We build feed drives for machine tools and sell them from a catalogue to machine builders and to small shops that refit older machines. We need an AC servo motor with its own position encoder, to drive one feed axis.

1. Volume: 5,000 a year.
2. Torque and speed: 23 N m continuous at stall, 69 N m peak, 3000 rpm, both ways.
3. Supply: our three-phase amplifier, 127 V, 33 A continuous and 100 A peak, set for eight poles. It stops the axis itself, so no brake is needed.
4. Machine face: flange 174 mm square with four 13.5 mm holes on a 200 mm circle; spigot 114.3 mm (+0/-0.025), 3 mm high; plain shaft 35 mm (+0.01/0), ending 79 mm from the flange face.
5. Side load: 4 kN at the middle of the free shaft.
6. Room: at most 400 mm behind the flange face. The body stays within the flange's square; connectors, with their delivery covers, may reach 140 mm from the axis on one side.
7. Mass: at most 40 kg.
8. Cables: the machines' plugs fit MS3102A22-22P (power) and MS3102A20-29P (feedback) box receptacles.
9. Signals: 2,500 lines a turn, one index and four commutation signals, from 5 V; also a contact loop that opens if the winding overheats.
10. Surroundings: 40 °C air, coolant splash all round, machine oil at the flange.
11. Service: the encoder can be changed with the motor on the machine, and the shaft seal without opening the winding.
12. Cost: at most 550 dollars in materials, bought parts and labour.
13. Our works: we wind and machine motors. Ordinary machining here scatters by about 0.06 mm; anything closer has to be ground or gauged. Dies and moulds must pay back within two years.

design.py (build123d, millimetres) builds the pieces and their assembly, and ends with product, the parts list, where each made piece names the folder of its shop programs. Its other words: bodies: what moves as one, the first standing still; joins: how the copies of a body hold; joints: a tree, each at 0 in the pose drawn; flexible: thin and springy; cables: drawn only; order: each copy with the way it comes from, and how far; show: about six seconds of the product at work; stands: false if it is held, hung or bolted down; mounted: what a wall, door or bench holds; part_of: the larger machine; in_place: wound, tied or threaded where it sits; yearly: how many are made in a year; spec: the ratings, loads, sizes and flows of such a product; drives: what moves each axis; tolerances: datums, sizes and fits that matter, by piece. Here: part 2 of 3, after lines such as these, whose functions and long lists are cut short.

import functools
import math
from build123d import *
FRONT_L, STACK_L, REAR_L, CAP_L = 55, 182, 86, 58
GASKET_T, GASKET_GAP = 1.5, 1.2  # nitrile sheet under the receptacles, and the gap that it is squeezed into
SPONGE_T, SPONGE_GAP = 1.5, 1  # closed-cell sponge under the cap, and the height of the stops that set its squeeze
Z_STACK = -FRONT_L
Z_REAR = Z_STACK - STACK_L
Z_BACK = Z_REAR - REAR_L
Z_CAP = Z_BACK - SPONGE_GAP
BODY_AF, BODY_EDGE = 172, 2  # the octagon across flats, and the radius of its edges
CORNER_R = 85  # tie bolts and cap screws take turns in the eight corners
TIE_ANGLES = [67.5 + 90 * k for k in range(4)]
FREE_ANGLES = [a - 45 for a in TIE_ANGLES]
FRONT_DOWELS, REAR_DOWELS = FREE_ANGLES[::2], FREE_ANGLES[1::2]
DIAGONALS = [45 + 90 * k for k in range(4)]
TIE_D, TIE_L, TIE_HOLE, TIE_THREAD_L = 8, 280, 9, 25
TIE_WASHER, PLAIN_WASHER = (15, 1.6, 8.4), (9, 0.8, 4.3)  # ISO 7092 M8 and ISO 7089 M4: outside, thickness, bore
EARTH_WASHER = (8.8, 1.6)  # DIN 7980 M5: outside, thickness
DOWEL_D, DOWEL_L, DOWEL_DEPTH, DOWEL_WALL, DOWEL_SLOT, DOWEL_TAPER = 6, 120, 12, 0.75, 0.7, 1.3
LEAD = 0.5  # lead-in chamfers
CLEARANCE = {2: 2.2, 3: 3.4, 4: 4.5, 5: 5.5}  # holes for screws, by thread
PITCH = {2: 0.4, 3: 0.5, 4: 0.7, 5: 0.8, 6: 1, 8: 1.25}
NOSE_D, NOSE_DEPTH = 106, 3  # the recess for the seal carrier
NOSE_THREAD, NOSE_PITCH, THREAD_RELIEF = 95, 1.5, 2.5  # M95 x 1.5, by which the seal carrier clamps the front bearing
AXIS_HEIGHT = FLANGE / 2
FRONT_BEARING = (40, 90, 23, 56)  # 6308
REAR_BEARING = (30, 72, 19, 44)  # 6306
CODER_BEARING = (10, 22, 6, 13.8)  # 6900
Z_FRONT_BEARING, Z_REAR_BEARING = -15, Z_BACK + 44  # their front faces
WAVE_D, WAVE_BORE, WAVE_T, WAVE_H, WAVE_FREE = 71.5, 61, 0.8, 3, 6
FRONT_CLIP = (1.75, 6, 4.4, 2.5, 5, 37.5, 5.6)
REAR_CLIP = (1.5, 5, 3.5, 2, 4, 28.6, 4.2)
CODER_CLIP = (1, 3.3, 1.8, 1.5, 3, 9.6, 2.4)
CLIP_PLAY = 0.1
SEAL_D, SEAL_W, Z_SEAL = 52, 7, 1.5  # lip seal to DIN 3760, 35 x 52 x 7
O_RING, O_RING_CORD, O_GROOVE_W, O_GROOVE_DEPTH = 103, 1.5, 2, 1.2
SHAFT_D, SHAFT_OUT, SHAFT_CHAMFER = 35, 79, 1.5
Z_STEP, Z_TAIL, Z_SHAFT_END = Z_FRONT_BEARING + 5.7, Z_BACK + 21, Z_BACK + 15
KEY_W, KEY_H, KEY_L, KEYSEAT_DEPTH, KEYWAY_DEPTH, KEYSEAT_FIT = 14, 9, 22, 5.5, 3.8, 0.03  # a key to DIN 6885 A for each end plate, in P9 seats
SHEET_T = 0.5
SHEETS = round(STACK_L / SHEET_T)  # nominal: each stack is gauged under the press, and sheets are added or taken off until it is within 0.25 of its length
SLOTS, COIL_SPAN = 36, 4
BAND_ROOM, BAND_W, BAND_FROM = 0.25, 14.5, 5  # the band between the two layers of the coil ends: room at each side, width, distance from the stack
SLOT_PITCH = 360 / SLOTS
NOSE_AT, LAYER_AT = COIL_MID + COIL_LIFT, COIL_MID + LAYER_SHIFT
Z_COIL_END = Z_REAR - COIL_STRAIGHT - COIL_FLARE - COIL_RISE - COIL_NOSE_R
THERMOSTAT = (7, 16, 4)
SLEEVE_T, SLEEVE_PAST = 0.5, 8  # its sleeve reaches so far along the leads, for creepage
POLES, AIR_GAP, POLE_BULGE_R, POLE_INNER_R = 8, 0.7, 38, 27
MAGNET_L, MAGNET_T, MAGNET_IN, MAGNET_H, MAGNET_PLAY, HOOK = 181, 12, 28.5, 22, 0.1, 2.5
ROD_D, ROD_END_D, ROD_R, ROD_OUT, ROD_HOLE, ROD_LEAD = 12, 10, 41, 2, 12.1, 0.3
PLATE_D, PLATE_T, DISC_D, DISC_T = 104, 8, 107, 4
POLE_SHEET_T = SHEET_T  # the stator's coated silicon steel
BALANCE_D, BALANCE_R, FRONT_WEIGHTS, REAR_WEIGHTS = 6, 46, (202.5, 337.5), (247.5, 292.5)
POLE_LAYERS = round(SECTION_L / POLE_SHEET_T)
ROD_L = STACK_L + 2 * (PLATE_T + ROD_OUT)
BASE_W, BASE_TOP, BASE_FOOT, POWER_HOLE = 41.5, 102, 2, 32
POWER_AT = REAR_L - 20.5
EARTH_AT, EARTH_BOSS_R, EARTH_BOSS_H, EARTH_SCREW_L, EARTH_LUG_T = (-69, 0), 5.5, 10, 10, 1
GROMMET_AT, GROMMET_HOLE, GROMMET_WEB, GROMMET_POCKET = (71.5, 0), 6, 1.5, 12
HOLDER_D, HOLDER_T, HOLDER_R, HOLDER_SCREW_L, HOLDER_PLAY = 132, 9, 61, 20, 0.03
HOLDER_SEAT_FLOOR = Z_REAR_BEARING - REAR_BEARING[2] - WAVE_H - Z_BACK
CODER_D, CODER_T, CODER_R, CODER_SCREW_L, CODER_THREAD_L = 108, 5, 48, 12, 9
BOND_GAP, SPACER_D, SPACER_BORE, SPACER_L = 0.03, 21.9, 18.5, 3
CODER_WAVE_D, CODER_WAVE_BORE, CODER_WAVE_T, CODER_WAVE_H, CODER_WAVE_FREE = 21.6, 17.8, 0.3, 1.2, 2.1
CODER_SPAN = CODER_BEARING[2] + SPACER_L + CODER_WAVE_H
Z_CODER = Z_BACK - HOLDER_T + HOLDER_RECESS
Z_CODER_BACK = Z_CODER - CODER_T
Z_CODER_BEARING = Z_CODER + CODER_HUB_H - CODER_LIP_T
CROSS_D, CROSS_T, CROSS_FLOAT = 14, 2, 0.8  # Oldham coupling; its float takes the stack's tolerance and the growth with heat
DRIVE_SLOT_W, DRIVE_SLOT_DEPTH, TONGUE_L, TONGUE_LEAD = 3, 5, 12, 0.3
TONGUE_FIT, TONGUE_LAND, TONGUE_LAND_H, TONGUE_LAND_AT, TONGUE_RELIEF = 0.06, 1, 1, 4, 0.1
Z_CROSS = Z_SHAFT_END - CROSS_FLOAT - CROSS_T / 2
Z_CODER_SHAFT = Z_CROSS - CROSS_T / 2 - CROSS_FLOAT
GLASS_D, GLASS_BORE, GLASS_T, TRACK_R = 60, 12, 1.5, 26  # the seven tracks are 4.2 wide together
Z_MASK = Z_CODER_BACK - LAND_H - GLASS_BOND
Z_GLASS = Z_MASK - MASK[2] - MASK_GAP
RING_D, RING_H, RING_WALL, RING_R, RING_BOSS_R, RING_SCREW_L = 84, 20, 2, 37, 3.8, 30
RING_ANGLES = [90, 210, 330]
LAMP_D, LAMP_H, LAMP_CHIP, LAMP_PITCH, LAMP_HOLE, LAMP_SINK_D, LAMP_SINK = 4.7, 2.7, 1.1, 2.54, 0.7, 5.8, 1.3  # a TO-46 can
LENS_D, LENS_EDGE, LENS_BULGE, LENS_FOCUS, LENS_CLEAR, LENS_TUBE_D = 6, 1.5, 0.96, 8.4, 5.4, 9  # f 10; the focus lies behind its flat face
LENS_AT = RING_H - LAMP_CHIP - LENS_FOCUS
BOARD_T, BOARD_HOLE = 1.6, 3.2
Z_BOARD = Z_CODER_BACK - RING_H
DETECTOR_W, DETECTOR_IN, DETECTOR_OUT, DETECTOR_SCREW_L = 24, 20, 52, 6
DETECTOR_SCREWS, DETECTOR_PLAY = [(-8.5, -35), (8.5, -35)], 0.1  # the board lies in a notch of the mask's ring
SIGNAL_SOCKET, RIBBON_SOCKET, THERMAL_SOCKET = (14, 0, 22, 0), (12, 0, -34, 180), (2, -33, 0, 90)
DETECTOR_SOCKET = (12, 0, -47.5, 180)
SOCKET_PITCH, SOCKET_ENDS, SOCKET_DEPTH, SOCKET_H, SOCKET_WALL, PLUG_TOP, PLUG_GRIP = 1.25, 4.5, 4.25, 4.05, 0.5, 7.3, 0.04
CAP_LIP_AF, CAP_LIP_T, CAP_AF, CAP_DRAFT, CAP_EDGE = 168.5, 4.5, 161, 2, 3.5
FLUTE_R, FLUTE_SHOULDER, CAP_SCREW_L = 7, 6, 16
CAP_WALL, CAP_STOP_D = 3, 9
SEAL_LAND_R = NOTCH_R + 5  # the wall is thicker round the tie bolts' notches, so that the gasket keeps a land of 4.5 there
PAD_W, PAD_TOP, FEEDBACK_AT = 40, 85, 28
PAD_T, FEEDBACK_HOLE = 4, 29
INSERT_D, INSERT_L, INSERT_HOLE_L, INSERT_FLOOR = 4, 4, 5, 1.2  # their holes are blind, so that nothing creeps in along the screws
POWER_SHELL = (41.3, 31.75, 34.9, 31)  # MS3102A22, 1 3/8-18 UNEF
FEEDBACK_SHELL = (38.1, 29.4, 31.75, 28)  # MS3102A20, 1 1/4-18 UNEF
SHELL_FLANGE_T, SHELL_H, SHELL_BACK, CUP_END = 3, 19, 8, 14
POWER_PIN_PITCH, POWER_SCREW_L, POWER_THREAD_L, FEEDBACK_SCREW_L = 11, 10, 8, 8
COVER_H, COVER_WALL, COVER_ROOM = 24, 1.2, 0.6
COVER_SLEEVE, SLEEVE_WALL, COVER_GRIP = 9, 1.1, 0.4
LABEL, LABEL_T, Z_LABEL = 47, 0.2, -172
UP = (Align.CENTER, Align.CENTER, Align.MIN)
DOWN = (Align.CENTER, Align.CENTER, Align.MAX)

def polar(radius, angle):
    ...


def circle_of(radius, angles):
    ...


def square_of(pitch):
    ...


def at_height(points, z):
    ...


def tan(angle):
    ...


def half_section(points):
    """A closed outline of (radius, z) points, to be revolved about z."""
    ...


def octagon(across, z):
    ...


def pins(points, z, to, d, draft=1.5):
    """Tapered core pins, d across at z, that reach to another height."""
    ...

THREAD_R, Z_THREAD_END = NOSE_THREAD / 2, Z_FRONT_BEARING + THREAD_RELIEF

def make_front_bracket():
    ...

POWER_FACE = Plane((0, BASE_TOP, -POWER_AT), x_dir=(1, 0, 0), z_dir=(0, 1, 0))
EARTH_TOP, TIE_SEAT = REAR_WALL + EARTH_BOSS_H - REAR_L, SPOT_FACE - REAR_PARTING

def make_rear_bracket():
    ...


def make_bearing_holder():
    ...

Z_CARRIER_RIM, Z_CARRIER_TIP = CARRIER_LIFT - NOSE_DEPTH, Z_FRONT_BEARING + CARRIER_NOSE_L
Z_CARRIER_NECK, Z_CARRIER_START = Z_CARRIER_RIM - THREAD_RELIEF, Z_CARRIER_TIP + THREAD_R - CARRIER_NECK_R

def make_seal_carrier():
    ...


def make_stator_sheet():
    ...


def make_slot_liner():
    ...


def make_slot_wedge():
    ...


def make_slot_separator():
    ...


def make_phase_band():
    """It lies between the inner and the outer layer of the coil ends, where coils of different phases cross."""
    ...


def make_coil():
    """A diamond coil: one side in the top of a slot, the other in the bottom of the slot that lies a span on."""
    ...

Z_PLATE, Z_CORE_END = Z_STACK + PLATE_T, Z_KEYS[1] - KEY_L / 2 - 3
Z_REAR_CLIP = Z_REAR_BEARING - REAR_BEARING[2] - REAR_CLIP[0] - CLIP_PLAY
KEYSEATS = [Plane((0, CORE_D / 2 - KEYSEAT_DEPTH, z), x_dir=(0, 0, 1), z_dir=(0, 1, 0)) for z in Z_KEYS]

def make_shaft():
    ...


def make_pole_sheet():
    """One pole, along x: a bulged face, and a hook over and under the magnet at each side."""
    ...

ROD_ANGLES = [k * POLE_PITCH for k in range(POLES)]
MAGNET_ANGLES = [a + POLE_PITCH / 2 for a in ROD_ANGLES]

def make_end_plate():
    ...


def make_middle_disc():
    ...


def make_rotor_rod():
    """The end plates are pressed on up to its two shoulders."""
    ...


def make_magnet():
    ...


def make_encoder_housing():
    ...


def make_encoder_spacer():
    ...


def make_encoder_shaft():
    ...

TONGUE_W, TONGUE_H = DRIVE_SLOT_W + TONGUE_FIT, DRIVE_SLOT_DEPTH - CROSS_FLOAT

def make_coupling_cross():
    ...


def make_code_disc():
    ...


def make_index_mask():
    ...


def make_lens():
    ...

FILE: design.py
def light_way():
    """Up the tube in the dust ring: the lens's seat, the way of the light, the lamp's seat, and a sink for its rim."""
    seat, mouth, lamp = LENS_D / 2 + 0.05, LENS_AT - LENS_EDGE, RING_H - LAMP_SINK
    with BuildPart() as way:
        revolve(half_section([(0, mouth), (seat + 0.3, mouth), (seat, mouth + 0.3), (seat, LENS_AT), (LENS_CLEAR / 2, LENS_AT), (LAMP_D / 2 + 0.05, lamp),
                              (LAMP_SINK_D / 2, lamp), (LAMP_SINK_D / 2, RING_H), (0, RING_H)]), Axis.Z)
    return way.part


def make_dust_ring():
    """It stands on z = 0; the main board lies on its top, and its tube holds the lamp in the focus of the lens."""
    inner, middle = RING_D / 2 - RING_WALL, (0, -TRACK_R)
    with BuildPart() as ring:
        revolve(half_section([(inner + 0.25, 0), (RING_D / 2 - 0.25, 0), (RING_D / 2, RING_H), (inner - 0.25, RING_H)]), Axis.Z)
        with BuildSketch(Plane.XY.offset(RING_H)):
            with Locations(*circle_of(RING_R, RING_ANGLES)):
                Circle(RING_BOSS_R)
            with PolarLocations(inner - 0.5, 3, RING_ANGLES[0]):
                Rectangle(2.5, 5)
        extrude(amount=-RING_H, taper=1)
        with BuildSketch(Plane.XY.offset(RING_H)):
            with Locations((0, (6 - TRACK_R - inner - 0.5) / 2)):
                RectangleRounded(12, inner + 0.5 - TRACK_R + 6, 1)
        extrude(amount=-RING_WALL, taper=2)
        add(pins([middle], RING_H - RING_WALL, LENS_AT - LENS_EDGE, LENS_TUBE_D, 1))
        add(pins(circle_of(RING_R, RING_ANGLES), 0, RING_H, CLEARANCE[3] + 0.3, 0.7), mode=Mode.SUBTRACT)
        with Locations(middle):
            add(light_way(), mode=Mode.SUBTRACT)
        with BuildSketch():
            with Locations((0, -RING_D / 2)):
                Rectangle(DETECTOR_W + 1, 12)
        extrude(amount=BOARD_T + 0.3, taper=3, mode=Mode.SUBTRACT)  # passes over the detector board
    return ring.part


LAMP_LEADS = [(way * LAMP_PITCH / 2, -TRACK_R) for way in (-1, 1)]


def make_main_board():
    with BuildPart() as board:
        Cylinder(RING_D / 2, BOARD_T, align=UP)
        with Locations(*circle_of(RING_R, RING_ANGLES)):
            Hole(BOARD_HOLE / 2)
        with Locations(*LAMP_LEADS):
            Hole(LAMP_HOLE / 2)
    return board.part


def make_detector_board():
    with BuildPart() as board:
        with BuildSketch():
            with Locations((0, -(DETECTOR_IN + DETECTOR_OUT) / 2)):
                Rectangle(DETECTOR_W, DETECTOR_OUT - DETECTOR_IN)
        extrude(amount=BOARD_T)
        with Locations(*DETECTOR_SCREWS):
            Hole(CLEARANCE[2] / 2)
    return board.part


# ---------------------------------------------------------------- cap, gaskets, covers

def cap_outline(inset, z):
    """The fluted octagon of the cap, so far inside its root."""
    with BuildSketch(Plane.XY.offset(z)) as outline:
        RegularPolygon(CAP_AF / 2 - inset, 8, major_radius=False, rotation=22.5)
        with PolarLocations(CORNER_R, 8, FREE_ANGLES[0]):
            Circle(FLUTE_R + inset, mode=Mode.SUBTRACT)
        fillet(outline.vertices(), FLUTE_SHOULDER - inset)
    return outline.sketch


FEEDBACK_FACE = Plane((0, PAD_TOP, -FEEDBACK_AT), x_dir=(1, 0, 0), z_dir=(0, 1, 0))
PAD_END = FEEDBACK_AT + PAD_W / 2


@functools.cache
def cap_room():
    with BuildPart() as room:
        extrude(cap_outline(CAP_WALL - CAP_LIP_T * tan(CAP_DRAFT), 0), CAP_WALL - CAP_L, taper=CAP_DRAFT)
        fillet(room.edges().group_by(Axis.Z)[0], 1)
        add(pins(circle_of(CORNER_R, TIE_ANGLES), 0, -CAP_L, 2 * SEAL_LAND_R, -0.7), mode=Mode.SUBTRACT)
        # A pocket under the connector's pad, which leaves a step along each side for the inserts
        for width, wall in ((PAD_W - 4, INSERT_HOLE_L + INSERT_FLOOR), (FEEDBACK_SHELL[1] - 2 * INSERT_D, PAD_T - 0.3)):
            with BuildSketch():
                with Locations((0, PAD_TOP - wall)):
                    RectangleRounded(width, 10, 1, align=(Align.CENTER, Align.MAX))
            extrude(amount=CAP_WALL - PAD_END, taper=0.7)
    return room.part


@functools.cache
def feedback_core():
    """What the mould's slide forms: the receptacle's hole and the inserts' holes."""
    with BuildPart() as core:
        with BuildSketch(FEEDBACK_FACE):
            Circle(FEEDBACK_HOLE / 2)
        extrude(amount=-2 * PAD_T)
        with BuildSketch(FEEDBACK_FACE):
            with Locations(*square_of(FEEDBACK_SHELL[1])):
                Circle(INSERT_D / 2)
        extrude(amount=-INSERT_HOLE_L)
    return core.part


def cap_screw_cores():
    return pins(circle_of(CORNER_R, FREE_ANGLES), -CAP_LIP_T, SPONGE_GAP, CLEARANCE[5], -1)


def make_red_cap():
    with BuildPart() as cap:
        extrude(cap_outline(0, -CAP_LIP_T), CAP_LIP_T - CAP_L, taper=CAP_DRAFT)
        fillet(cap.edges().group_by(Axis.Z)[0], CAP_EDGE)
        with BuildPart() as lip:
            extrude(octagon(CAP_LIP_AF, 0), -CAP_LIP_T, taper=3)
            fillet(lip.edges().group_by(Axis.Z)[0], 1)
        fillet(cap.faces().filter_by(Plane.XY).sort_by(Axis.Z)[1].inner_wires()[0].edges(), 1)
        with BuildSketch(FEEDBACK_FACE) as pad:
            root, end = FEEDBACK_AT, PAD_W / 2
            Polygon((-PAD_W / 2 - 1, -root), (PAD_W / 2 + 1, -root), (PAD_W / 2, end), (-PAD_W / 2, end), align=None)
            fillet(pad.vertices().group_by(Axis.Y)[-1], 3)
        extrude(amount=-PAD_T - 4)
        add(cap_room(), mode=Mode.SUBTRACT)
        add(feedback_core(), mode=Mode.SUBTRACT)
        add(pins(circle_of(CORNER_R, FREE_ANGLES), 0, SPONGE_GAP, CAP_STOP_D, 3))  # the screws clamp through these stops
        add(cap_screw_cores(), mode=Mode.SUBTRACT)
    return cap.part


def make_cap_gasket():
    with BuildPart() as gasket:
        with BuildSketch():
            add(octagon(CAP_LIP_AF, 0))
            with BuildSketch(mode=Mode.SUBTRACT):
                add(cap_outline(CAP_WALL, 0))
                with Locations(*circle_of(CORNER_R, TIE_ANGLES)):
                    Circle(SEAL_LAND_R, mode=Mode.SUBTRACT)
            with PolarLocations(CORNER_R + CAP_STOP_D / 2, 4, FREE_ANGLES[0]):
                SlotCenterToCenter(CAP_STOP_D, CAP_STOP_D + 0.5, mode=Mode.SUBTRACT)  # passes inside each stop
        extrude(amount=SPONGE_T)
    return gasket.part


def receptacle_gasket(shell):
    flange, pitch, _, back = shell
    with BuildPart() as gasket:
        with BuildSketch():
            RectangleRounded(flange, flange, 3)
            Circle(back / 2 + 0.5, mode=Mode.SUBTRACT)
            with Locations(*square_of(pitch)):
                Circle(3.2 / 2, mode=Mode.SUBTRACT)
        extrude(amount=GASKET_T)
    return gasket.part


def make_power_gasket():
    return receptacle_gasket(POWER_SHELL)


def make_feedback_gasket():
    return receptacle_gasket(FEEDBACK_SHELL)


def protective_cap(shell):
    """A square box, open below, whose inner sleeve grips the receptacle's thread; z = 0 on the receptacle's mouth."""
    flange, _, thread, _ = shell
    inside, bore = flange + 2 * COVER_ROOM, (thread - COVER_GRIP) / 2
    with BuildPart() as cover:
        with BuildSketch(Plane.XY.offset(COVER_WALL - COVER_H)):
            RectangleRounded(inside + 2 * COVER_WALL, inside + 2 * COVER_WALL, 2.5)
        extrude(amount=COVER_H, taper=1)
        fillet(cover.edges().group_by(Axis.Z)[-1], 1)
        with BuildSketch(Plane.XY.offset(COVER_WALL - COVER_H)):
            RectangleRounded(inside, inside, 1.3)
        extrude(amount=COVER_H - COVER_WALL, taper=1, mode=Mode.SUBTRACT)
        revolve(half_section([(bore, 0), (bore + 0.1, -COVER_SLEEVE), (bore + SLEEVE_WALL - 0.1, -COVER_SLEEVE), (bore + SLEEVE_WALL, 0)]), Axis.Z)
        fillet(cover.edges().filter_by_position(Axis.Z, -0.01, 0.01), COVER_WALL / 4)
    return cover.part


def make_power_cover():
    return protective_cap(POWER_SHELL)


def make_feedback_cover():
    return protective_cap(FEEDBACK_SHELL)


def make_rating_label():
    with BuildPart() as label:
        with BuildSketch():
            RectangleRounded(LABEL, LABEL, 1)
        extrude(amount=LABEL_T)
    return label.part


# ---------------------------------------------------------------- bought parts

def receptacle(shell, contacts, pin_d):
    """A box-mounting receptacle with pins and solder cups; z = 0 under its flange."""
    flange, pitch, thread, back = shell
    top = SHELL_FLANGE_T + SHELL_H
    with BuildPart() as part:
        with BuildSketch():
            RectangleRounded(flange, flange, 4)
            with Locations(*square_of(pitch)):
                Circle(3.2 / 2, mode=Mode.SUBTRACT)
        extrude(amount=SHELL_FLANGE_T)
        revolve(half_section([(0, -SHELL_BACK), (back / 2, -SHELL_BACK), (back / 2, SHELL_FLANGE_T), (thread / 2, SHELL_FLANGE_T), (thread / 2, top - 0.8),
                              (thread / 2 - 0.8, top), (thread / 2 - 2, top), (thread / 2 - 2, SHELL_FLANGE_T + 3), (0, SHELL_FLANGE_T + 3)]), Axis.Z)
        with Locations((0, thread / 2 - 2.4, SHELL_FLANGE_T)):
            Box(2.4, 1.6, SHELL_H - 1, align=UP)  # the key
        with Locations(*at_height(contacts, -CUP_END)):
            Cylinder(pin_d / 2, CUP_END + top - 3, align=UP)
            Cylinder(0.8 * pin_d, CUP_END - SHELL_BACK, align=UP)
    return part.part


def make_power_receptacle():
    return receptacle(POWER_SHELL, square_of(POWER_PIN_PITCH), 3.6)


def make_feedback_receptacle():
    return receptacle(FEEDBACK_SHELL, [(0, 0), *circle_of(5, range(18, 360, 72)), *circle_of(10, [k * 360 / 11 for k in range(11)])], 1.6)


def ball_track(bearing, play=0.0):
    """The ring that the balls sweep."""
    bore, outside, width, _ = bearing
    with BuildPart() as track:
        with Locations((0, 0, width / 2)):
            Torus((bore + outside) / 4, 0.15 * (outside - bore) + play)
    return track.part


def inner_ring(bearing):
    bore, _, width, shoulder = bearing
    with BuildPart() as ring:
        Cylinder(shoulder / 2, width, align=UP)
        Hole(bore / 2)
        chamfer(ring.edges().filter_by(GeomType.CIRCLE).group_by(SortBy.RADIUS)[0], width / 20)
        add(ball_track(bearing, 0.02), mode=Mode.SUBTRACT)
    return ring.part


def outer_ring(bearing):
    """The outer ring, with the balls' room and both seals."""
    bore, outside, width, shoulder = bearing
    land, sunk, edge = (outside + bore - shoulder) / 2 + width / 20, width / 20, width / 20
    side = [(land, 2.5 * sunk), (shoulder / 2 + 0.1, 2.5 * sunk), (shoulder / 2 + 0.1, sunk), (land, sunk), (land, 0), (outside / 2 - edge, 0), (outside / 2, edge)]
    with BuildPart() as ring:
        revolve(half_section(side + [(r, width - z) for r, z in side[::-1]]), Axis.Z)
        add(ball_track(bearing))
    return ring.part


def circlip(clip):
    thick, lug, width, hole, lug_w, groove, gap = clip
    inner, across = groove / 2, (gap + lug_w) / 2
    with BuildPart() as ring:
        with BuildSketch() as flat:
            with Locations((0, 0.2 * width)):
                Circle(inner + 0.8 * width)
            with Locations((-across, -0.6 * inner), (across, -0.6 * inner)):
                Rectangle(lug_w, inner + lug, align=(Align.CENTER, Align.MAX))
            Circle(inner + lug, mode=Mode.INTERSECT)
            Circle(inner, mode=Mode.SUBTRACT)
            Rectangle(gap, inner + 2 * lug, align=(Align.CENTER, Align.MAX), mode=Mode.SUBTRACT)
            fillet(flat.vertices(), 0.15 * width)
            down = math.sqrt((inner + lug - hole) ** 2 - across**2)
            with Locations((-across, -down), (across, -down)):
                Circle(hole / 2, mode=Mode.SUBTRACT)
        extrude(amount=thick)
    return ring.part


def wave_washer(outside, bore, thickness, height):
    wave, turns = (height - thickness) / 2, range(0, 360, 10)
    rims = [Edge.make_spline([(*polar(d / 2, a), wave + wave * math.cos(math.radians(3 * a))) for a in turns], periodic=True) for d in (bore, outside)]
    with BuildPart() as washer:
        extrude(Face.make_surface_from_curves(*rims), amount=thickness, dir=(0, 0, 1))
    return washer.part


def make_wave_spring():
    return wave_washer(WAVE_D, WAVE_BORE, WAVE_T, WAVE_H)


def make_encoder_spring():
    return wave_washer(CODER_WAVE_D, CODER_WAVE_BORE, CODER_WAVE_T, CODER_WAVE_H)


def make_o_ring():
    with BuildPart() as ring:
        Torus((O_RING + O_RING_CORD) / 2, O_RING_CORD / 2)
    return ring.part


def make_shaft_seal():
    """The air side lies on z = 0 and faces the bearing; the open side, with the sprung lip, faces the machine's oil."""
    r, h, w = SHAFT_D / 2, (SEAL_D - SHAFT_D) / 2, SEAL_W
    case = [(0.93, 0), (1, 0.1), (1, 0.9), (0.93, 1), (0.76, 1), (0.72, 0.95), (0.72, 0.28)]
    lips = [(0.3, 0.28), (0.25, 0.42), (0.3, 0.56), (0.41, 0.62), (0.41, 0.7), (0.3, 0.76), (0.36, 0.8), (0.36, 0.88), (0.3, 0.95), (0.23, 0.95),
            (0, 0.72), (0.205, 0.28), (0.21, 0.18), (0, 0.1), (0, 0.04), (0.22, 0)]
    with BuildPart() as seal:
        revolve(half_section([(r + a * h, b * w) for a, b in case] + [(r + a * w, b * w) for a, b in lips]), Axis.Z)
    return seal.part


def cap_screw(d, length):
    """ISO 4762: head diameter and key size by thread."""
    head, key = {2: (3.8, 1.5), 3: (5.5, 2.5), 4: (7, 3), 5: (8.5, 4), 8: (13, 6)}[d]
    tip = min(0.12 * d, 0.6)
    with BuildPart() as screw:
        revolve(half_section([(0, -length), (d / 2 - tip, -length), (d / 2, tip - length), (d / 2, 0),
                              (head / 2, 0), (head / 2, 0.9 * d), (head / 2 - 0.08 * d, d), (0, d)]), Axis.Z)
        with BuildSketch(Plane.XY.offset(d)):
            RegularPolygon(key / 2, 6, major_radius=False)
        extrude(amount=-0.55 * d, mode=Mode.SUBTRACT)
    return screw.part


def lock_washer(outside, section):
    with BuildPart() as washer:
        Cylinder(outside / 2, section, align=UP)
        Hole(outside / 2 - section)
        with Locations(Location((outside / 2, 0, section / 2), (30, 0, 0))):
            Box(outside / 2, 0.12 * section + 0.1, 4 * section, mode=Mode.SUBTRACT)
    return washer.part


def make_balancing_screw():
    """ISO 4026, as long as an end plate is thick."""
    with BuildPart() as screw:
        Cylinder(BALANCE_D / 2, PLATE_T, align=DOWN)
        chamfer(screw.edges().filter_by(GeomType.CIRCLE), LEAD)
        with BuildSketch():
            RegularPolygon(BALANCE_D / 4, 6, major_radius=False)
        extrude(amount=-0.6 * BALANCE_D, mode=Mode.SUBTRACT)
    return screw.part


def plain_washer(outside, thickness, bore):
    with BuildPart() as washer:
        Cylinder(outside / 2, thickness, align=UP)
        Hole(bore / 2)
    return washer.part


def make_core_key():
    with BuildPart() as key:
        with BuildSketch():
            SlotOverall(KEY_L, KEY_W)
        extrude(amount=KEY_H)
        chamfer(key.faces().filter_by(Plane.XY).edges(), LEAD)
    return key.part


def make_dowel():
    with BuildPart() as dowel:
        Cylinder(DOWEL_D / 2, DOWEL_L, align=UP)
        chamfer(dowel.edges().filter_by(GeomType.CIRCLE), DOWEL_TAPER, DOWEL_WALL / 2)
        Hole(DOWEL_D / 2 - DOWEL_WALL)
        Box(DOWEL_D, DOWEL_SLOT, DOWEL_L, align=(Align.MAX, Align.CENTER, Align.MIN), mode=Mode.SUBTRACT)
    return dowel.part


def make_insert():
    with BuildPart() as insert:
        Cylinder(INSERT_D / 2, INSERT_L, align=DOWN)
        Hole(3 / 2)
    return insert.part


def make_earth_lug():
    with BuildPart() as lug:
        with BuildSketch():
            Circle(9.5 / 2)
            Rectangle(8.1, 4.8, align=(Align.MIN, Align.CENTER))
            Circle(5.3 / 2, mode=Mode.SUBTRACT)
        extrude(amount=EARTH_LUG_T)
        with BuildSketch(Plane.YZ.offset(7.5)):
            with Locations((0, 2.8)):
                Circle(2.8)
                Circle(1.8, mode=Mode.SUBTRACT)
        extrude(amount=6.2)
    return lug.part


def make_grommet():
    with BuildPart() as grommet:
        with Locations((0, 0, -0.75), (0, 0, GROMMET_WEB + 0.75)):
            Cylinder(4.5, 1.5)
        fillet(grommet.edges().filter_by(GeomType.CIRCLE), 0.6)
        Cylinder(GROMMET_HOLE / 2, GROMMET_WEB, align=UP)
        Hole(2)
    return grommet.part


def make_thermostat():
    with BuildPart() as capsule:
        Box(*THERMOSTAT, align=DOWN)
        fillet(capsule.edges().filter_by(Axis.Y), 1.2)
    return capsule.part


def make_thermostat_sleeve():
    """Shut at one end; the capsule's front face lies on z = 0."""
    wide, long, high = THERMOSTAT
    with BuildPart() as sleeve:
        with BuildSketch(Plane.XZ.offset(long / 2 + SLEEVE_T)):
            with Locations((0, -high / 2)):
                RectangleRounded(wide + 2 * SLEEVE_T, high + 2 * SLEEVE_T, 1.2 + SLEEVE_T)
        extrude(amount=-SLEEVE_T - long - SLEEVE_PAST)
        with BuildSketch(Plane.XZ.offset(long / 2)):
            with Locations((0, -high / 2)):
                RectangleRounded(wide, high, 1.2)
        extrude(amount=-long - SLEEVE_PAST, mode=Mode.SUBTRACT)
    return sleeve.part


def make_lamp():
    with BuildPart() as lamp:
        Cylinder(LAMP_D / 2, LAMP_H, align=UP)
        fillet(lamp.edges().sort_by(Axis.Z)[-1], 0.3)
        Cylinder(5.4 / 2, 0.3, align=UP)
        with GridLocations(LAMP_PITCH, 0, 2, 1):
            Cylinder(0.45 / 2, 3, align=DOWN)
    return lamp.part


def socket_width(ways):
    return (ways - 1) * SOCKET_PITCH + SOCKET_ENDS


def socket(ways):
    with BuildPart() as part:
        Box(socket_width(ways), SOCKET_DEPTH, SOCKET_H, align=UP)
        add(plug(ways, 0), mode=Mode.SUBTRACT)
    return part.part


def plug(ways, grip=PLUG_GRIP):
    width = socket_width(ways)
    with BuildPart() as part:
        with Locations((0, 0, 1.2)):
            Box(width - 2 * SOCKET_WALL + grip, SOCKET_DEPTH - 2 * SOCKET_WALL + grip, SOCKET_H - 1.2, align=UP)
        with Locations((width / 2 - 1.2, SOCKET_DEPTH / 2 - SOCKET_WALL, 1.2)):
            Box(0.6, 0.4, SOCKET_H - 1.2, align=UP)  # the key
        with Locations((0, 0, SOCKET_H)):
            Box(width, SOCKET_DEPTH, PLUG_TOP - SOCKET_H, align=UP)
    return part.part


# ---------------------------------------------------------------- assembly

MOTOR = Location(Plane((0, 0, AXIS_HEIGHT), x_dir=(0, 1, 0), z_dir=(1, 0, 0)))
POWER = MOTOR * Pos(0, 0, Z_REAR) * Location(POWER_FACE)
FEEDBACK = MOTOR * Pos(0, 0, Z_CAP) * Location(FEEDBACK_FACE)
Z_MIDDLE = Z_STACK - STACK_L / 2
SLOT_ANGLES = [k * SLOT_PITCH for k in range(SLOTS)]
POLE_LEVELS = [start - (k + 1) * POLE_SHEET_T for start in (Z_STACK, Z_MIDDLE - DISC_T / 2) for k in range(POLE_LAYERS)]
SHELL_TOP = GASKET_GAP + SHELL_FLANGE_T
Z_THERMOSTAT, Z_SPACER = Z_COIL_END - SLEEVE_T, Z_CODER_BEARING - CODER_BEARING[2]


def place(z, xy=(0, 0), turn=0):
    """A piece whose z points to the shaft end."""
    return MOTOR * Pos(*xy, z) * Rot(0, 0, turn)


def backward(z, xy=(0, 0)):
    """A piece whose z points to the cap."""
    return MOTOR * Pos(*xy, z) * Rot(0, 180, 0)


def on_board(z, spot):
    return backward(z - BOARD_T) * Pos(spot[1], spot[2], 0) * Rot(0, 0, spot[3])


if __name__ == "__main__":
    stator_sheet, liner, separator, wedge, coil = make_stator_sheet(), make_slot_liner(), make_slot_separator(), make_slot_wedge(), make_coil()
    pole_sheet, magnet, rod, end_plate = make_pole_sheet(), make_magnet(), make_rotor_rod(), make_end_plate()
    band, key, balancing_screw = make_phase_band(), make_core_key(), make_balancing_screw()
    dowel, washer, coder_washer, insert = make_dowel(), plain_washer(*TIE_WASHER), plain_washer(*PLAIN_WASHER), make_insert()

    tie_bolt, holder_screw = cap_screw(TIE_D, TIE_L), cap_screw(5, HOLDER_SCREW_L)
    coder_screw, ring_screw, detector_screw = cap_screw(4, CODER_SCREW_L), cap_screw(3, RING_SCREW_L), cap_screw(2, DETECTOR_SCREW_L)
    lid_screw, power_screw, feedback_screw = cap_screw(5, CAP_SCREW_L), cap_screw(3, POWER_SCREW_L), cap_screw(3, FEEDBACK_SCREW_L)
    coder_inner, coder_outer = inner_ring(CODER_BEARING), outer_ring(CODER_BEARING)
    ribbon_socket, ribbon_plug = socket(RIBBON_SOCKET[0]), plug(RIBBON_SOCKET[0])
    ribbon_ends = [on_board(Z_BOARD, RIBBON_SOCKET), on_board(Z_CODER_BACK, DETECTOR_SOCKET)]
    assembly = Compound(children=[
        place(0) * make_front_bracket(),  # Front bracket-1
        place(Z_REAR) * make_rear_bracket(),  # Rear bracket-1
        *[place(Z_STACK - (k + 1) * SHEET_T) * stator_sheet for k in range(SHEETS)],  # Stator sheet
        *[place(Z_MIDDLE, turn=a) * liner for a in SLOT_ANGLES],  # Slot liner
        *[place(Z_MIDDLE, turn=a) * separator for a in SLOT_ANGLES],  # Slot separator
        *[place(Z_MIDDLE, turn=a) * wedge for a in SLOT_ANGLES],  # Slot wedge
        *[place(Z_MIDDLE, turn=a) * coil for a in SLOT_ANGLES],  # Coil
        place(Z_STACK + BAND_FROM) * band,  # Phase band-1
        backward(Z_REAR - BAND_FROM) * band,  # Phase band-2
        place(Z_THERMOSTAT, (NOSE_AT, 0)) * make_thermostat(),  # Thermostat-1
        place(Z_THERMOSTAT, (NOSE_AT, 0)) * make_thermostat_sleeve(),  # Thermostat sleeve-1
        *[place(Z_STACK + DOWEL_DEPTH - DOWEL_L, polar(CORNER_R, a), a) * dowel for a in FRONT_DOWELS],  # Dowel
        *[place(Z_REAR - DOWEL_DEPTH, polar(CORNER_R, a), a) * dowel for a in REAR_DOWELS],  # Dowel
        *[backward(Z_REAR + TIE_SEAT, xy) * washer for xy in circle_of(CORNER_R, TIE_ANGLES)],  # Tie washer
        *[backward(Z_REAR + TIE_SEAT - TIE_WASHER[1], xy) * tie_bolt for xy in circle_of(CORNER_R, TIE_ANGLES)],  # Tie bolt
        place(0) * make_shaft(),  # Shaft-1
        *[place(0) * Location(seat) * key for seat in KEYSEATS],  # Core key
        backward(Z_STACK) * Rot(0, 0, 90) * end_plate,  # End plate-1
        place(Z_REAR, turn=90) * end_plate,  # End plate-2
        place(Z_MIDDLE + DISC_T / 2) * make_middle_disc(),  # Middle disc-1
        *[place(Z_MIDDLE - ROD_L / 2, xy) * rod for xy in circle_of(ROD_R, ROD_ANGLES)],  # Rotor rod
        *[place(z, turn=a) * pole_sheet for z in POLE_LEVELS for a in ROD_ANGLES],  # Pole sheet
        *[place(Z_MIDDLE, polar(MAGNET_IN + MAGNET_H / 2, a), a) * magnet for a in MAGNET_ANGLES],  # Magnet
        *[place(Z_PLATE, xy) * balancing_screw for xy in circle_of(BALANCE_R, FRONT_WEIGHTS)],  # Balancing screw
        *[backward(Z_REAR - PLATE_T, xy) * balancing_screw for xy in circle_of(BALANCE_R, REAR_WEIGHTS)],  # Balancing screw
        backward(Z_FRONT_BEARING) * inner_ring(FRONT_BEARING),  # Front bearing inner-1
        backward(Z_FRONT_BEARING) * outer_ring(FRONT_BEARING),  # Front bearing outer-1
        place(Z_FRONT_BEARING) * circlip(FRONT_CLIP),  # Front circlip-1
        place(0) * make_seal_carrier(),  # Seal carrier-1
        place(0) * make_o_ring(),  # Carrier O-ring-1
        place(Z_SEAL - SEAL_W) * make_shaft_seal(),  # Shaft seal-1
        backward(Z_REAR_BEARING) * inner_ring(REAR_BEARING),  # Rear bearing inner-1
        backward(Z_REAR_BEARING) * outer_ring(REAR_BEARING),  # Rear bearing outer-1
        place(Z_REAR_CLIP + CLIP_PLAY) * circlip(REAR_CLIP),  # Rear circlip-1
        place(Z_BACK + HOLDER_SEAT_FLOOR) * make_wave_spring(),  # Wave spring-1
        place(Z_BACK) * make_bearing_holder(),  # Bearing holder-1
        *[backward(Z_BACK - HOLDER_T, xy) * holder_screw for xy in circle_of(HOLDER_R, DIAGONALS)],  # Holder screw
        place(Z_REAR + EARTH_TOP, EARTH_AT, 90) * make_earth_lug(),  # Earth lug-1
        place(Z_REAR + EARTH_TOP + EARTH_LUG_T, EARTH_AT) * lock_washer(*EARTH_WASHER),  # Earth washer-1
        place(Z_REAR + EARTH_TOP + EARTH_LUG_T + EARTH_WASHER[1], EARTH_AT) * cap_screw(5, EARTH_SCREW_L),  # Earth screw-1
        place(Z_BACK, GROMMET_AT) * make_grommet(),  # Grommet-1
        place(Z_CROSS) * make_coupling_cross(),  # Coupling cross-1
        place(Z_CODER) * make_encoder_housing(),  # Encoder housing-1
        *[backward(Z_CODER_BACK, xy) * coder_washer for xy in circle_of(CODER_R, DIAGONALS)],  # Encoder washer
        *[backward(Z_CODER_BACK - PLAIN_WASHER[1], xy) * coder_screw for xy in circle_of(CODER_R, DIAGONALS)],  # Encoder screw
        *[backward(Z_CODER_BEARING - k * CODER_SPAN) * coder_inner for k in range(2)],  # Encoder bearing inner
        *[backward(Z_CODER_BEARING - k * CODER_SPAN) * coder_outer for k in range(2)],  # Encoder bearing outer
        backward(Z_SPACER) * make_encoder_spacer(),  # Encoder spacer-1
        backward(Z_SPACER - SPACER_L) * make_encoder_spring(),  # Encoder spring-1
        place(Z_CODER_SHAFT) * make_encoder_shaft(),  # Encoder shaft-1
        place(Z_CODER_BEARING) * circlip(CODER_CLIP),  # Encoder circlip-1
        backward(Z_GLASS) * make_code_disc(),  # Code disc-1
        backward(Z_CODER_BACK) * make_detector_board(),  # Detector board-1
        *[backward(Z_CODER_BACK - BOARD_T, xy) * detector_screw for xy in DETECTOR_SCREWS],  # Detector screw
        backward(Z_MASK, (0, -TRACK_R)) * make_index_mask(),  # Index mask-1
        backward(Z_CODER_BACK) * make_dust_ring(),  # Dust ring-1
        place(Z_CODER_BACK - LENS_AT, (0, -TRACK_R)) * make_lens(),  # Collimating lens-1
        backward(Z_BOARD) * make_main_board(),  # Main board-1
        place(Z_BOARD, (0, -TRACK_R)) * make_lamp(),  # Infrared lamp-1
        *[backward(Z_BOARD - BOARD_T, xy) * ring_screw for xy in circle_of(RING_R, RING_ANGLES)],  # Board screw
        on_board(Z_BOARD, SIGNAL_SOCKET) * socket(SIGNAL_SOCKET[0]),  # Signal socket-1
        on_board(Z_BOARD, SIGNAL_SOCKET) * plug(SIGNAL_SOCKET[0]),  # Signal plug-1
        on_board(Z_BOARD, THERMAL_SOCKET) * socket(THERMAL_SOCKET[0]),  # Thermal socket-1
        on_board(Z_BOARD, THERMAL_SOCKET) * plug(THERMAL_SOCKET[0]),  # Thermal plug-1
        *[end * ribbon_socket for end in ribbon_ends],  # Ribbon socket
        *[end * ribbon_plug for end in ribbon_ends],  # Ribbon plug
        place(Z_CAP) * make_cap_gasket(),  # Cap gasket-1
        place(Z_CAP) * make_red_cap(),  # Red cap-1
        *[backward(Z_CAP - CAP_LIP_T, xy) * lid_screw for xy in circle_of(CORNER_R, FREE_ANGLES)],  # Cap screw
        POWER * make_power_gasket(),  # Power gasket-1
        POWER * Pos(0, 0, GASKET_GAP) * make_power_receptacle(),  # Power receptacle-1
        *[POWER * Pos(*xy, SHELL_TOP) * power_screw for xy in square_of(POWER_SHELL[1])],  # Power screw
        POWER * Pos(0, 0, SHELL_TOP + SHELL_H) * make_power_cover(),  # Power cover-1
        *[FEEDBACK * Pos(*xy, 0) * insert for xy in square_of(FEEDBACK_SHELL[1])],  # Insert
        FEEDBACK * make_feedback_gasket(),  # Feedback gasket-1
        FEEDBACK * Pos(0, 0, GASKET_GAP) * make_feedback_receptacle(),  # Feedback receptacle-1
        *[FEEDBACK * Pos(*xy, SHELL_TOP) * feedback_screw for xy in square_of(FEEDBACK_SHELL[1])],  # Feedback screw
        FEEDBACK * Pos(0, 0, SHELL_TOP + SHELL_H) * make_feedback_cover(),  # Feedback cover-1
        place(Z_LABEL, (0, BODY_AF / 2)) * Rot(-90, 0, 0) * make_rating_label(),  # Rating label-1
    ])


# ---------------------------------------------------------------- product

FRONT, BACK, TOP = [1, 0, 0], [-1, 0, 0], [0, 0, 1]
POLE_SHEETS = POLES * len(POLE_LEVELS)


def copies(name, count, first=1):
    return [f"{name}-{k}" for k in range(first, first + count)]


def spot(x, y, z):
    """A point of the motor's frame in the product's."""
    return [round(z, 1), round(x, 1), round(y + AXIS_HEIGHT, 1)]


def put(names, way=None, travel=0):
    names = [names] if isinstance(names, str) else names
    return {"put": names, "from": way, "travel": travel} if way else {"put": names}


def lead(d, finish, *points):
    """A wire through points of the motor's frame, each with its direction."""
    return {"d": d, "finish": finish, "through": [["stator", spot(*p), [round(w[2], 3), round(w[0], 3), round(w[1], 3)]] for p, w in points]}


def made(folder, material, finish):
    return {"folder": folder, "material": material, "finish": finish}


def bought(name, material, finish, grams):
    return {"bought": name, "material": material, "finish": finish, "grams": grams}


def nose_thread(male, start, end):
    return {"threads": [{"male": male, "d": NOSE_THREAD, "pitch": NOSE_PITCH, "from": [0, 0, start], "to": [0, 0, end]}]}


def connector(kind, spot, finish, grams):
    return bought(f"{kind} JST GH, {spot[0]} ways, 1 A, 105 C", "PA6", finish, grams)


def screw(d, length, finish="blackened steel"):
    return {"bought": f"ISO4762 M{d}x{length}", "finish": finish}


def limited(radius, z, limits):
    """A round face with its limits, counted from the size as drawn."""
    nominal, *deviations = limits
    return {"at": [round(radius, 3), 0, z], "size": [round(nominal + d - 2 * radius, 3) for d in deviations]}


def flanks(width, turn, z):
    """Where the lands bear on both flanks of a slot or tongue of the coupling, which runs along x (0) or y (90)."""
    return [[round(v, 3) for v in Vector(TONGUE_LAND_AT, way * width / 2, z).rotate(Axis.Z, turn)] for way in (-1, 1)]


# Each width of the coupling is gauged from its first flank, which is a datum, to its second
SHAFT_SLOT, CODER_SLOT = flanks(DRIVE_SLOT_W, 0, Z_SHAFT_END + DRIVE_SLOT_DEPTH / 2), flanks(DRIVE_SLOT_W, 90, -DRIVE_SLOT_DEPTH / 2)
TONGUES = [flanks(TONGUE_W, turn, way * (CROSS_T / 2 + TONGUE_H - TONGUE_LAND_H / 2)) for way, turn in ((1, 0), (-1, 90))]
Z_FRONT_SEAT, Z_REAR_SEAT = Z_FRONT_BEARING - FRONT_BEARING[2] / 2, Z_REAR_BEARING - REAR_BEARING[2] / 2


def stack(name, sheets):
    return {"group": name, "steps": [put(sheets[0]), *[put(sheet, BACK, 2) for sheet in sheets[1:]]]}


def pole_layers(section):
    """The sheets of one section of the rotor, layer by layer: one for each pole."""
    return [copies("Pole sheet", POLES, 1 + POLES * (section * POLE_LAYERS + k)) for k in range(POLE_LAYERS)]


def about_axis(radius, angle, z, way, rise=0.0):
    """A point of a lead that runs round the axis, anticlockwise (1) or clockwise (-1)."""
    return (*polar(radius, angle), z), (*polar(way, angle + 90), rise)


def phase_lead(colour, cup, radius, end):
    """From a solder cup to its coil, by a hairpin that pays out while the receptacle is lifted off its base."""
    x, z = cup[0], Z_POWER + cup[1]
    bend = (Z_LEADS - z) / 2
    return lead(4.2, colour, ((x, POWER_CUPS, z), IN), about_axis(radius, HAIRPIN_FROM, z, -1), about_axis(radius, HAIRPIN_TO, z, -1),
                about_axis(radius, HAIRPIN_TO - math.degrees(bend / radius), z + bend, 0, 1),
                *[about_axis(radius, a, Z_LEADS, 1) for a in (HAIRPIN_TO, *range(PHASE_ANGLES[0] - 18, end, 30))], about_axis(radius, end, Z_COIL_END, 0.8, 0.6))


def coil_link(k, start, end):
    """A sleeved link of phase k between two coils, counted in slots from its lead; a long one passes the other phases in a layer of its own."""
    first, last = ((LINK_END_R, PHASE_ANGLES[k] + n * SLOT_PITCH, Z_LINK_END) for n in (start, end))
    between = [(LINK_R, (first[1] + last[1]) / 2, Z_LINK_END - (k + 1) * LINK_STEP)] if abs(end - start) > 1 else []
    return lead(3, "#e8e0c8 plastic", *[about_axis(*turn, math.copysign(1, end - start)) for turn in (first, *between, last)])


def thermostat_lead(side):
    """Out of the sleeve, through the grommet, and over the main board to its plug."""
    y, z = side * SOCKET_PITCH / 2, Z_THERMOSTAT - THERMOSTAT[2] / 2
    x, mouth = NOSE_AT + y, THERMOSTAT[1] / 2 + SLEEVE_PAST
    return lead(1, "blue plastic", ((x, THERMOSTAT[1] / 2, z), OUT), ((x, mouth, z), OUT), ((x, mouth + 7, z - 9), ASTERN), ((GROMMET_AT[0], y, Z_BACK + 12), ASTERN),
                ((GROMMET_AT[0], y, Z_BACK - 16), ASTERN), ((50, y, Z_PLUGS - 9), (-1, 0, 0)), ((-THERMAL_SOCKET[1], y, Z_PLUGS), AHEAD))


# Supply and signals; the amplifier and its emergency stop are in the machine's cabinet.
#   127 V, 33 A (100 A peak), three phases, from the amplifier: power receptacle pins A, B, C, by 6 mm2 leads to the star winding
#   Winding: each phase has two parallel paths of six coils, so 48 turns in series and 16.5 A (4.7 A/mm2) in each; 0.056 ohm, 0.87 N m/A,
#     161 V between lines at 3000 rpm. Both paths start at the lead's joint on coil 0, which belongs to the first;
#     coils 5, 14, -4 and -13 are reversed. All six paths end in one star point
#   Earth: power receptacle pin D, by a 6 mm2 lead to the lug and screw in the rear bracket; on by the dowels to every sheet, and by the tie bolts to the flange
#   5 V, 0.15 A, from the controller: feedback receptacle, by the harness to the main board, which feeds the lamp, and by the ribbon the detector
#   Encoder: A, /A, B, /B, Z, C1, C2, C4, C8 and the reference by the ribbon to the comparators; A, B, Z from the line driver
#     and C1, C2, C4, C8 from the comparators, by the harness to the feedback receptacle
#   Thermostat: its sleeve and its double-insulated PTFE leads part it from the winding (4 kV); they pass the grommet to the main board,
#     and the loop goes on by the harness to the amplifier's overheat input
# Leads and links are laced to the coil ends, which takes the pull off their joints.
PHASE_ANGLES, PARALLEL_PATHS = (90, 120, 150), ((0, 1, 5, 9, 10, 14), (0, -4, -8, -9, -13, -17, -18))
LINK_R, LINK_END_R, LINK_STEP, Z_LINK_END = 58.5, 60.5, 3.2, Z_COIL_END + 1.5
LEAD_STEP, HAIRPIN_FROM, HAIRPIN_TO, Z_LEADS = 4.5, 68, 52, Z_COIL_END - 6
STAR_ANGLES = sorted((a + path[-1] * SLOT_PITCH) % 360 for a in PHASE_ANGLES for path in PARALLEL_PATHS)
CUP, Z_POWER, POWER_CUPS = POWER_PIN_PITCH / 2, Z_REAR - POWER_AT, BASE_TOP + GASKET_GAP - CUP_END
Z_PLUGS = Z_BOARD - BOARD_T - PLUG_TOP
HARNESS_BEND = 12.5
Z_LOOP = Z_PLUGS - HARNESS_BEND  # the harness lies in a loop under the cap's end, so that the cap comes off before the plug
IN, OUT, AHEAD, ASTERN = (0, -1, 0), (0, 1, 0), (0, 0, 1), (0, 0, -1)
CABLES = [
    phase_lead("white plastic", (-CUP, CUP), NOSE_AT - LEAD_STEP, PHASE_ANGLES[0]),
    phase_lead("black plastic", (CUP, -CUP), NOSE_AT, PHASE_ANGLES[1]),
    phase_lead("red plastic", (CUP, CUP), NOSE_AT + LEAD_STEP, PHASE_ANGLES[2]),
    lead(4.2, "green plastic", ((-CUP, POWER_CUPS, Z_POWER - CUP), IN), about_axis(NOSE_AT, 107, Z_POWER + 6, 0.6, 0.8), about_axis(NOSE_AT, 133, Z_POWER + 24, 1),
         ((EARTH_AT[0], EARTH_AT[1] + 13.7, Z_REAR + EARTH_TOP + 2.8), IN)),
    *[coil_link(k, *pair) for k in range(3) for path in PARALLEL_PATHS for pair in zip(path, path[1:])],
    *[lead(3, "#e8e0c8 plastic", *[about_axis(NOSE_AT, a, Z_COIL_END - 1.5, 1) for a in pair]) for pair in zip(STAR_ANGLES, STAR_ANGLES[1:])],  # the star point
    thermostat_lead(-1), thermostat_lead(1),
    lead(4, "grey plastic", ((0, SIGNAL_SOCKET[2], Z_PLUGS), ASTERN), ((0, SIGNAL_SOCKET[2] - HARNESS_BEND, Z_LOOP), IN), ((-26, -18, Z_LOOP), (-1, 0, 0)),
         ((-52, 8, Z_LOOP), OUT), ((-24, 40, Z_LOOP + 8), (0.9, 0.3, 0.3)), ((0, PAD_TOP + GASKET_GAP - CUP_END, Z_CAP - FEEDBACK_AT), OUT)),
    lead(1, "grey plastic", ((0, DETECTOR_SOCKET[2], Z_PLUGS + RING_H), ASTERN), ((0, DETECTOR_SOCKET[2], Z_PLUGS), ASTERN),
         ((0, (DETECTOR_SOCKET[2] + RIBBON_SOCKET[2]) / 2, Z_PLUGS - 7), OUT), ((0, RIBBON_SOCKET[2], Z_PLUGS), AHEAD)),
]

product = {
    "name": "AC servo motor, 23 N m, 3000 rpm, with pulse coder",
    "yearly": 5000,
    "part_of": "machine tool feed axis",
    "stands": False,
    "mounted": ["Front bracket-1"],
    "pieces": {
        # The flange face, the spigot and all seats are masked and stay bare; one finish is named for each bracket
        "Front bracket": {**made("front_bracket", "aluminium A356", "black paint"), **nose_thread(False, -NOSE_DEPTH, Z_THREAD_END)},
        "Rear bracket": made("rear_bracket", "aluminium A356", "black paint"),
        "Stator sheet": made("stator_sheet", "electrical steel M400-50A", "black paint"),  # only the finished stack's outside is painted
        # The slots' insulation and the phase bands are polyester film with aramid paper on both faces, for 155 C
        "Slot liner": made("slot_liner", "PET aramid-faced", "#e9e3cf plastic"),
        "Slot separator": made("slot_separator", "PET aramid-faced", "#e9e3cf plastic"),
        "Slot wedge": {**made("slot_wedge", "PET aramid-faced", "#d8c9a0 plastic"), "flexible": True},
        "Phase band": {**made("phase_band", "PET aramid-faced", "#e9e3cf plastic"), "flexible": True},
        "Coil": bought("enamelled copper winding wire 0.8, class F: motor stator coil, 8 turns of 7 wires, 16.5 A, two parallel paths a phase, 127 V", "copper", "copper", 121),
        "Thermostat": bought("bimetal winding thermostat, opens at 140 C, 2.5 A, with double-insulated leads", "steel", "white plastic", 2),
        "Thermostat sleeve": bought("insulating cap for a winding thermostat, two layers of aramid laminate, 4 kV, 180 C", "PET", "#e9e3cf plastic", 0.4),
        "Dowel": bought(f"slotted spring pin ISO 13337 {DOWEL_D} x {DOWEL_L}, made to length, light duty, 18 kN", "spring steel", "oiled spring steel", 11),
        "Tie washer": bought("plain washer M8, ISO 7092, 8.4 x 15 x 1.6, 300 HV", "steel", "blackened steel", 1.5),
        "Tie bolt": {**bought(f"tie bolt M{TIE_D} x {TIE_L}, hexagon socket head, 12.9", "alloy steel", "blackened steel", 116),
                     "threads": [{"male": True, "d": TIE_D, "pitch": PITCH[TIE_D], "from": [0, 0, -TIE_L], "to": [0, 0, 40 - TIE_L]}]},
        "Shaft": made("shaft", "steel C45", "bright steel"),
        "Core key": bought(f"parallel key DIN6885 A {KEY_W} x {KEY_H} x {KEY_L}, steel C45", "steel C45", "bright steel", 18),
        "End plate": made("end_plate", "stainless steel 304", "stainless steel"),
        "Middle disc": made("middle_disc", "stainless steel 304", "stainless steel"),
        "Rotor rod": made("rotor_rod", "steel C45", "bright steel"),
        "Pole sheet": made("pole_sheet", "electrical steel M400-50A", "grey steel"),
        "Magnet": bought(f"ferrite rotor magnet block {MAGNET_L} x {MAGNET_H} x {MAGNET_T}, 0.44 T", "ferrite", "#2e2e32 ceramic", 234),
        "Balancing screw": {"bought": f"ISO4026 M{BALANCE_D}x{PLATE_T}"},
        "Front bearing inner": bought("ball bearing 6308-2RS C3, 40 x 90 x 23", "bearing steel", "bright steel", 190),
        "Front bearing outer": bought("ball bearing 6308-2RS C3, 40 x 90 x 23", "bearing steel", "bright steel", 445),
        "Front circlip": bought("shaft circlip DIN 471 40 x 1.75, groove 37.5 x 1.85", "spring steel", "blackened spring steel", 6),
        "Seal carrier": {**made("seal_carrier", "aluminium 6061-T6", "#3c3d40 anodised aluminium"), **nose_thread(True, Z_CARRIER_TIP, Z_CARRIER_NECK)},
        "Carrier O-ring": {"bought": f"ORING {O_RING}x{O_RING_CORD}"},
        "Shaft seal": bought("rotary shaft seal 35 x 52 x 7, type AS, nbr", "rubber", "black rubber", 18),
        "Rear bearing inner": bought("ball bearing 6306-2RS C3, 30 x 72 x 19", "bearing steel", "bright steel", 105),
        "Rear bearing outer": bought("ball bearing 6306-2RS C3, 30 x 72 x 19", "bearing steel", "bright steel", 245),
        "Rear circlip": bought("shaft circlip DIN 471 30 x 1.5, groove 28.6 x 1.6", "spring steel", "blackened spring steel", 3.3),
        "Wave spring": bought(f"wave spring washer for bearing 6306, 71.5 x 61 x 0.8, free height {WAVE_FREE}, 150 N", "spring steel", "bright steel", 7),
        "Bearing holder": made("bearing_holder", "cast iron", "cast iron"),
        "Holder screw": screw(5, HOLDER_SCREW_L),
        "Earth lug": bought("crimp ring terminal M5, bare, 4-6 mm2", "copper, tinned", "tin", 1.4),
        "Earth washer": bought("spring lock washer M5, DIN 7980, square section, 5.1 x 8.8 x 1.6", "spring steel", "zinc steel", 0.4),
        "Earth screw": screw(5, EARTH_SCREW_L, "zinc steel"),
        "Grommet": {**bought("rubber grommet for a 6 mm hole, 6 x 4, 1.5 mm panel", "rubber", "black rubber", 0.2), "flexible": True},
        "Coupling cross": made("coupling_cross", "PPS-GF40", "#4a4038 plastic"),
        "Encoder housing": made("encoder_housing", "aluminium A380", "aluminium"),
        "Encoder washer": {"bought": "ISO7089 M4"},
        "Encoder screw": screw(4, CODER_SCREW_L),
        "Encoder bearing inner": bought("ball bearing 6900-ZZ C3, 10 x 22 x 6", "bearing steel", "bright steel", 2.5),
        "Encoder bearing outer": bought("ball bearing 6900-ZZ C3, 10 x 22 x 6", "bearing steel", "bright steel", 7),
        "Encoder spacer": made("encoder_spacer", "aluminium 6061-T6", "aluminium"),
        "Encoder spring": bought(f"wave spring washer for bearing 6900, 21.6 x 17.8 x 0.3, free height {CODER_WAVE_FREE}, 30 N", "spring steel", "bright steel", 0.3),
        "Encoder shaft": made("encoder_shaft", "stainless steel 303", "stainless steel"),
        "Encoder circlip": bought("shaft circlip DIN 471 10 x 1, groove 9.6 x 1.1", "spring steel", "blackened spring steel", 0.4),
        "Code disc": bought("glass encoder disc 60 x 12 x 1.5, 2500 lines, index, 4 commutation tracks clocked to the bore's flat", "glass", "clear", 10),
        "Index mask": bought("glass encoder reticle 34 x 8 x 1, chrome gratings for 2500 lines on R26, four phases", "glass", "clear", 0.7),
        "Collimating lens": bought("singlet lens 6 mm, plano-convex, f 10 mm, glass", "glass", "clear glass", 0.14),
        "Detector board": made("detector_board", "FR4", "green"),
        "Detector screw": screw(2, DETECTOR_SCREW_L),
        "Dust ring": made("dust_ring", "PBT-GF30", "black plastic"),
        "Main board": made("main_board", "FR4", "green"),
        "Infrared lamp": bought("infrared point-source LED, TO-46 with flat window, 850 nm, spot 0.15, 50 mA, 125 C", "steel", "nickel", 0.3),
        "Board screw": screw(3, RING_SCREW_L),
        "Signal socket": connector("board connector", SIGNAL_SOCKET, "#efe8d6 plastic", 0.5),
        "Signal plug": connector("crimp plug", SIGNAL_SOCKET, "white plastic", 0.3),
        "Thermal socket": connector("board connector", THERMAL_SOCKET, "#efe8d6 plastic", 0.1),
        "Thermal plug": connector("crimp plug", THERMAL_SOCKET, "white plastic", 0.1),
        "Ribbon socket": connector("board connector", RIBBON_SOCKET, "#efe8d6 plastic", 0.4),
        "Ribbon plug": connector("crimp plug", RIBBON_SOCKET, "white plastic", 0.3),
        "Cap gasket": made("cap_gasket", "foam", "black rubber"),
        "Red cap": made("red_cap", "PA6-GF30", "#d22a22 plastic"),
        "Cap screw": screw(5, CAP_SCREW_L),
        "Power gasket": made("power_gasket", "rubber NBR", "black rubber"),
        "Power receptacle": bought("circular connector MS3102A22-22P, 4 pins, 500 V 46 A", "aluminium", "#55583f paint", 52),
        "Power screw": screw(3, POWER_SCREW_L),
        "Power cover": {**made("power_cover", "LDPE", "#d9d6c6 plastic"), "flexible": True},
        "Insert": {"bought": "INSERT M3x4"},
        "Feedback gasket": made("feedback_gasket", "rubber NBR", "black rubber"),
        "Feedback receptacle": bought("circular connector MS3102A20-29P, 17 pins, 500 V 13 A", "aluminium", "#55583f paint", 40),
        "Feedback screw": screw(3, FEEDBACK_SCREW_L),
        "Feedback cover": {**made("feedback_cover", "LDPE", "#d9d6c6 plastic"), "flexible": True},
        "Rating label": made("rating_label", "PET", "#b9bcbc plastic"),
    },
    "bodies": {
        "stator": ["Front bracket-1"],
        "rotor": ["Shaft-1", *copies("Core key", 2), "End plate-1", "End plate-2", "Middle disc-1", *copies("Rotor rod", POLES), *copies("Pole sheet", POLE_SHEETS),
                  *copies("Magnet", POLES), *copies("Balancing screw", 4), "Front bearing inner-1", "Front circlip-1", "Rear bearing inner-1", "Rear circlip-1",
                  "Coupling cross-1", "Encoder shaft-1", *copies("Encoder bearing inner", 2), "Encoder circlip-1", "Code disc-1"],
    },
    "joins": [
        # Varnish bonds the stator's sheets and winding, and resin the rotor's sheets, rods and magnets; one face is named for each
        *[[f"Stator sheet-{k}", f"Stator sheet-{k + 1}", "glue"] for k in range(1, SHEETS)],
        *[[liner, "Stator sheet-1", "glue"] for liner in copies("Slot liner", SLOTS)],
        *[[f"Slot {strip}-{k}", f"Slot liner-{k}", "glue"] for strip in ("separator", "wedge") for k in range(1, SLOTS + 1)],
        *[[f"Coil-{k + 1}", f"Slot liner-{(k + COIL_SPAN // 2) % SLOTS + 1}", "glue"] for k in range(SLOTS)],
        *[[band, "Coil-1", "glue"] for band in copies("Phase band", 2)],
        ["Thermostat-1", "Thermostat sleeve-1", "glue"], ["Thermostat sleeve-1", "Coil-1", "glue"],
        *[[f"Pole sheet-{k}", f"Pole sheet-{k + POLES}", "glue"] for k in range(1, POLE_SHEETS - POLES + 1) if (k - 1) // POLES != POLE_LAYERS - 1],
        *[[f"Magnet-{k}", f"Pole sheet-{k + POLES * (POLE_LAYERS // 2)}", "glue"] for k in range(1, POLES + 1)],
        *[[f"Rotor rod-{k}", f"Pole sheet-{k + first}", "glue"] for k in range(1, POLES + 1) for first in (0, POLES * POLE_LAYERS)],
        *[[dowel, part, "press"] for dowel in copies("Dowel", 2) for part in ("Front bracket-1", f"Stator sheet-{SHEETS // 2}")],
        *[[dowel, part, "press"] for dowel in copies("Dowel", 2, 3) for part in ("Rear bracket-1", f"Stator sheet-{SHEETS // 2}")],
        *[[ring, "Shaft-1", "press"] for ring in ("End plate-1", "End plate-2", "Middle disc-1")],  # each is shrunk on at 180 C
        *[[part, "Shaft-1", "press"] for part in (*copies("Core key", 2), "Front bearing inner-1", "Rear bearing inner-1")],
        *[[rod, plate, "press"] for rod in copies("Rotor rod", POLES) for plate in copies("End plate", 2)],
        ["Front circlip-1", "Shaft-1", "snap"], ["Rear circlip-1", "Shaft-1", "snap"], ["Encoder circlip-1", "Encoder shaft-1", "snap"],
        ["Front bearing outer-1", "Front bracket-1", "press"], ["Shaft seal-1", "Seal carrier-1", "press"], ["Grommet-1", "Rear bracket-1", "snap"],
        *[[ring, "Encoder shaft-1", "press"] for ring in copies("Encoder bearing inner", 2)],
        *[[ring, "Encoder housing-1", "glue"] for ring in copies("Encoder bearing outer", 2)],
        ["Code disc-1", "Encoder shaft-1", "glue"], ["Index mask-1", "Encoder housing-1", "glue"], ["Collimating lens-1", "Dust ring-1", "glue"],
        *[[part, "Main board-1", "solder"] for part in ("Infrared lamp-1", "Signal socket-1", "Thermal socket-1", "Ribbon socket-1")],
        ["Ribbon socket-2", "Detector board-1", "solder"],
        *[[f"{kind} plug-{k}", f"{kind} socket-{k}", "press"] for kind, k in (("Signal", 1), ("Thermal", 1), ("Ribbon", 1), ("Ribbon", 2))],
        *[[insert, "Red cap-1", "press"] for insert in copies("Insert", 4)],  # knurled, and melted in
        ["Cap gasket-1", "Red cap-1", "glue"],
        ["Power cover-1", "Power receptacle-1", "press"], ["Feedback cover-1", "Feedback receptacle-1", "press"],  # pulled off for the plugs
        ["Rating label-1", f"Stator sheet-{round((Z_STACK - Z_LABEL) / SHEET_T)}", "glue"],
    ],
    "joints": [{"name": "shaft", "type": "hinge", "on": "stator", "moves": "rotor", "at": spot(0, 0, 0), "axis": FRONT}],
    # Rated is the stall torque at 33 A; the peak takes 100 A, with the amplifier's phase advance. All coils and magnets drive; one of each is named
    "drives": [{"joint": "shaft", "by": ["Coil-1", "Magnet-1"], "rated": 23, "peak": 69, "speed": 18000, "brake": False}],
    "cables": CABLES,
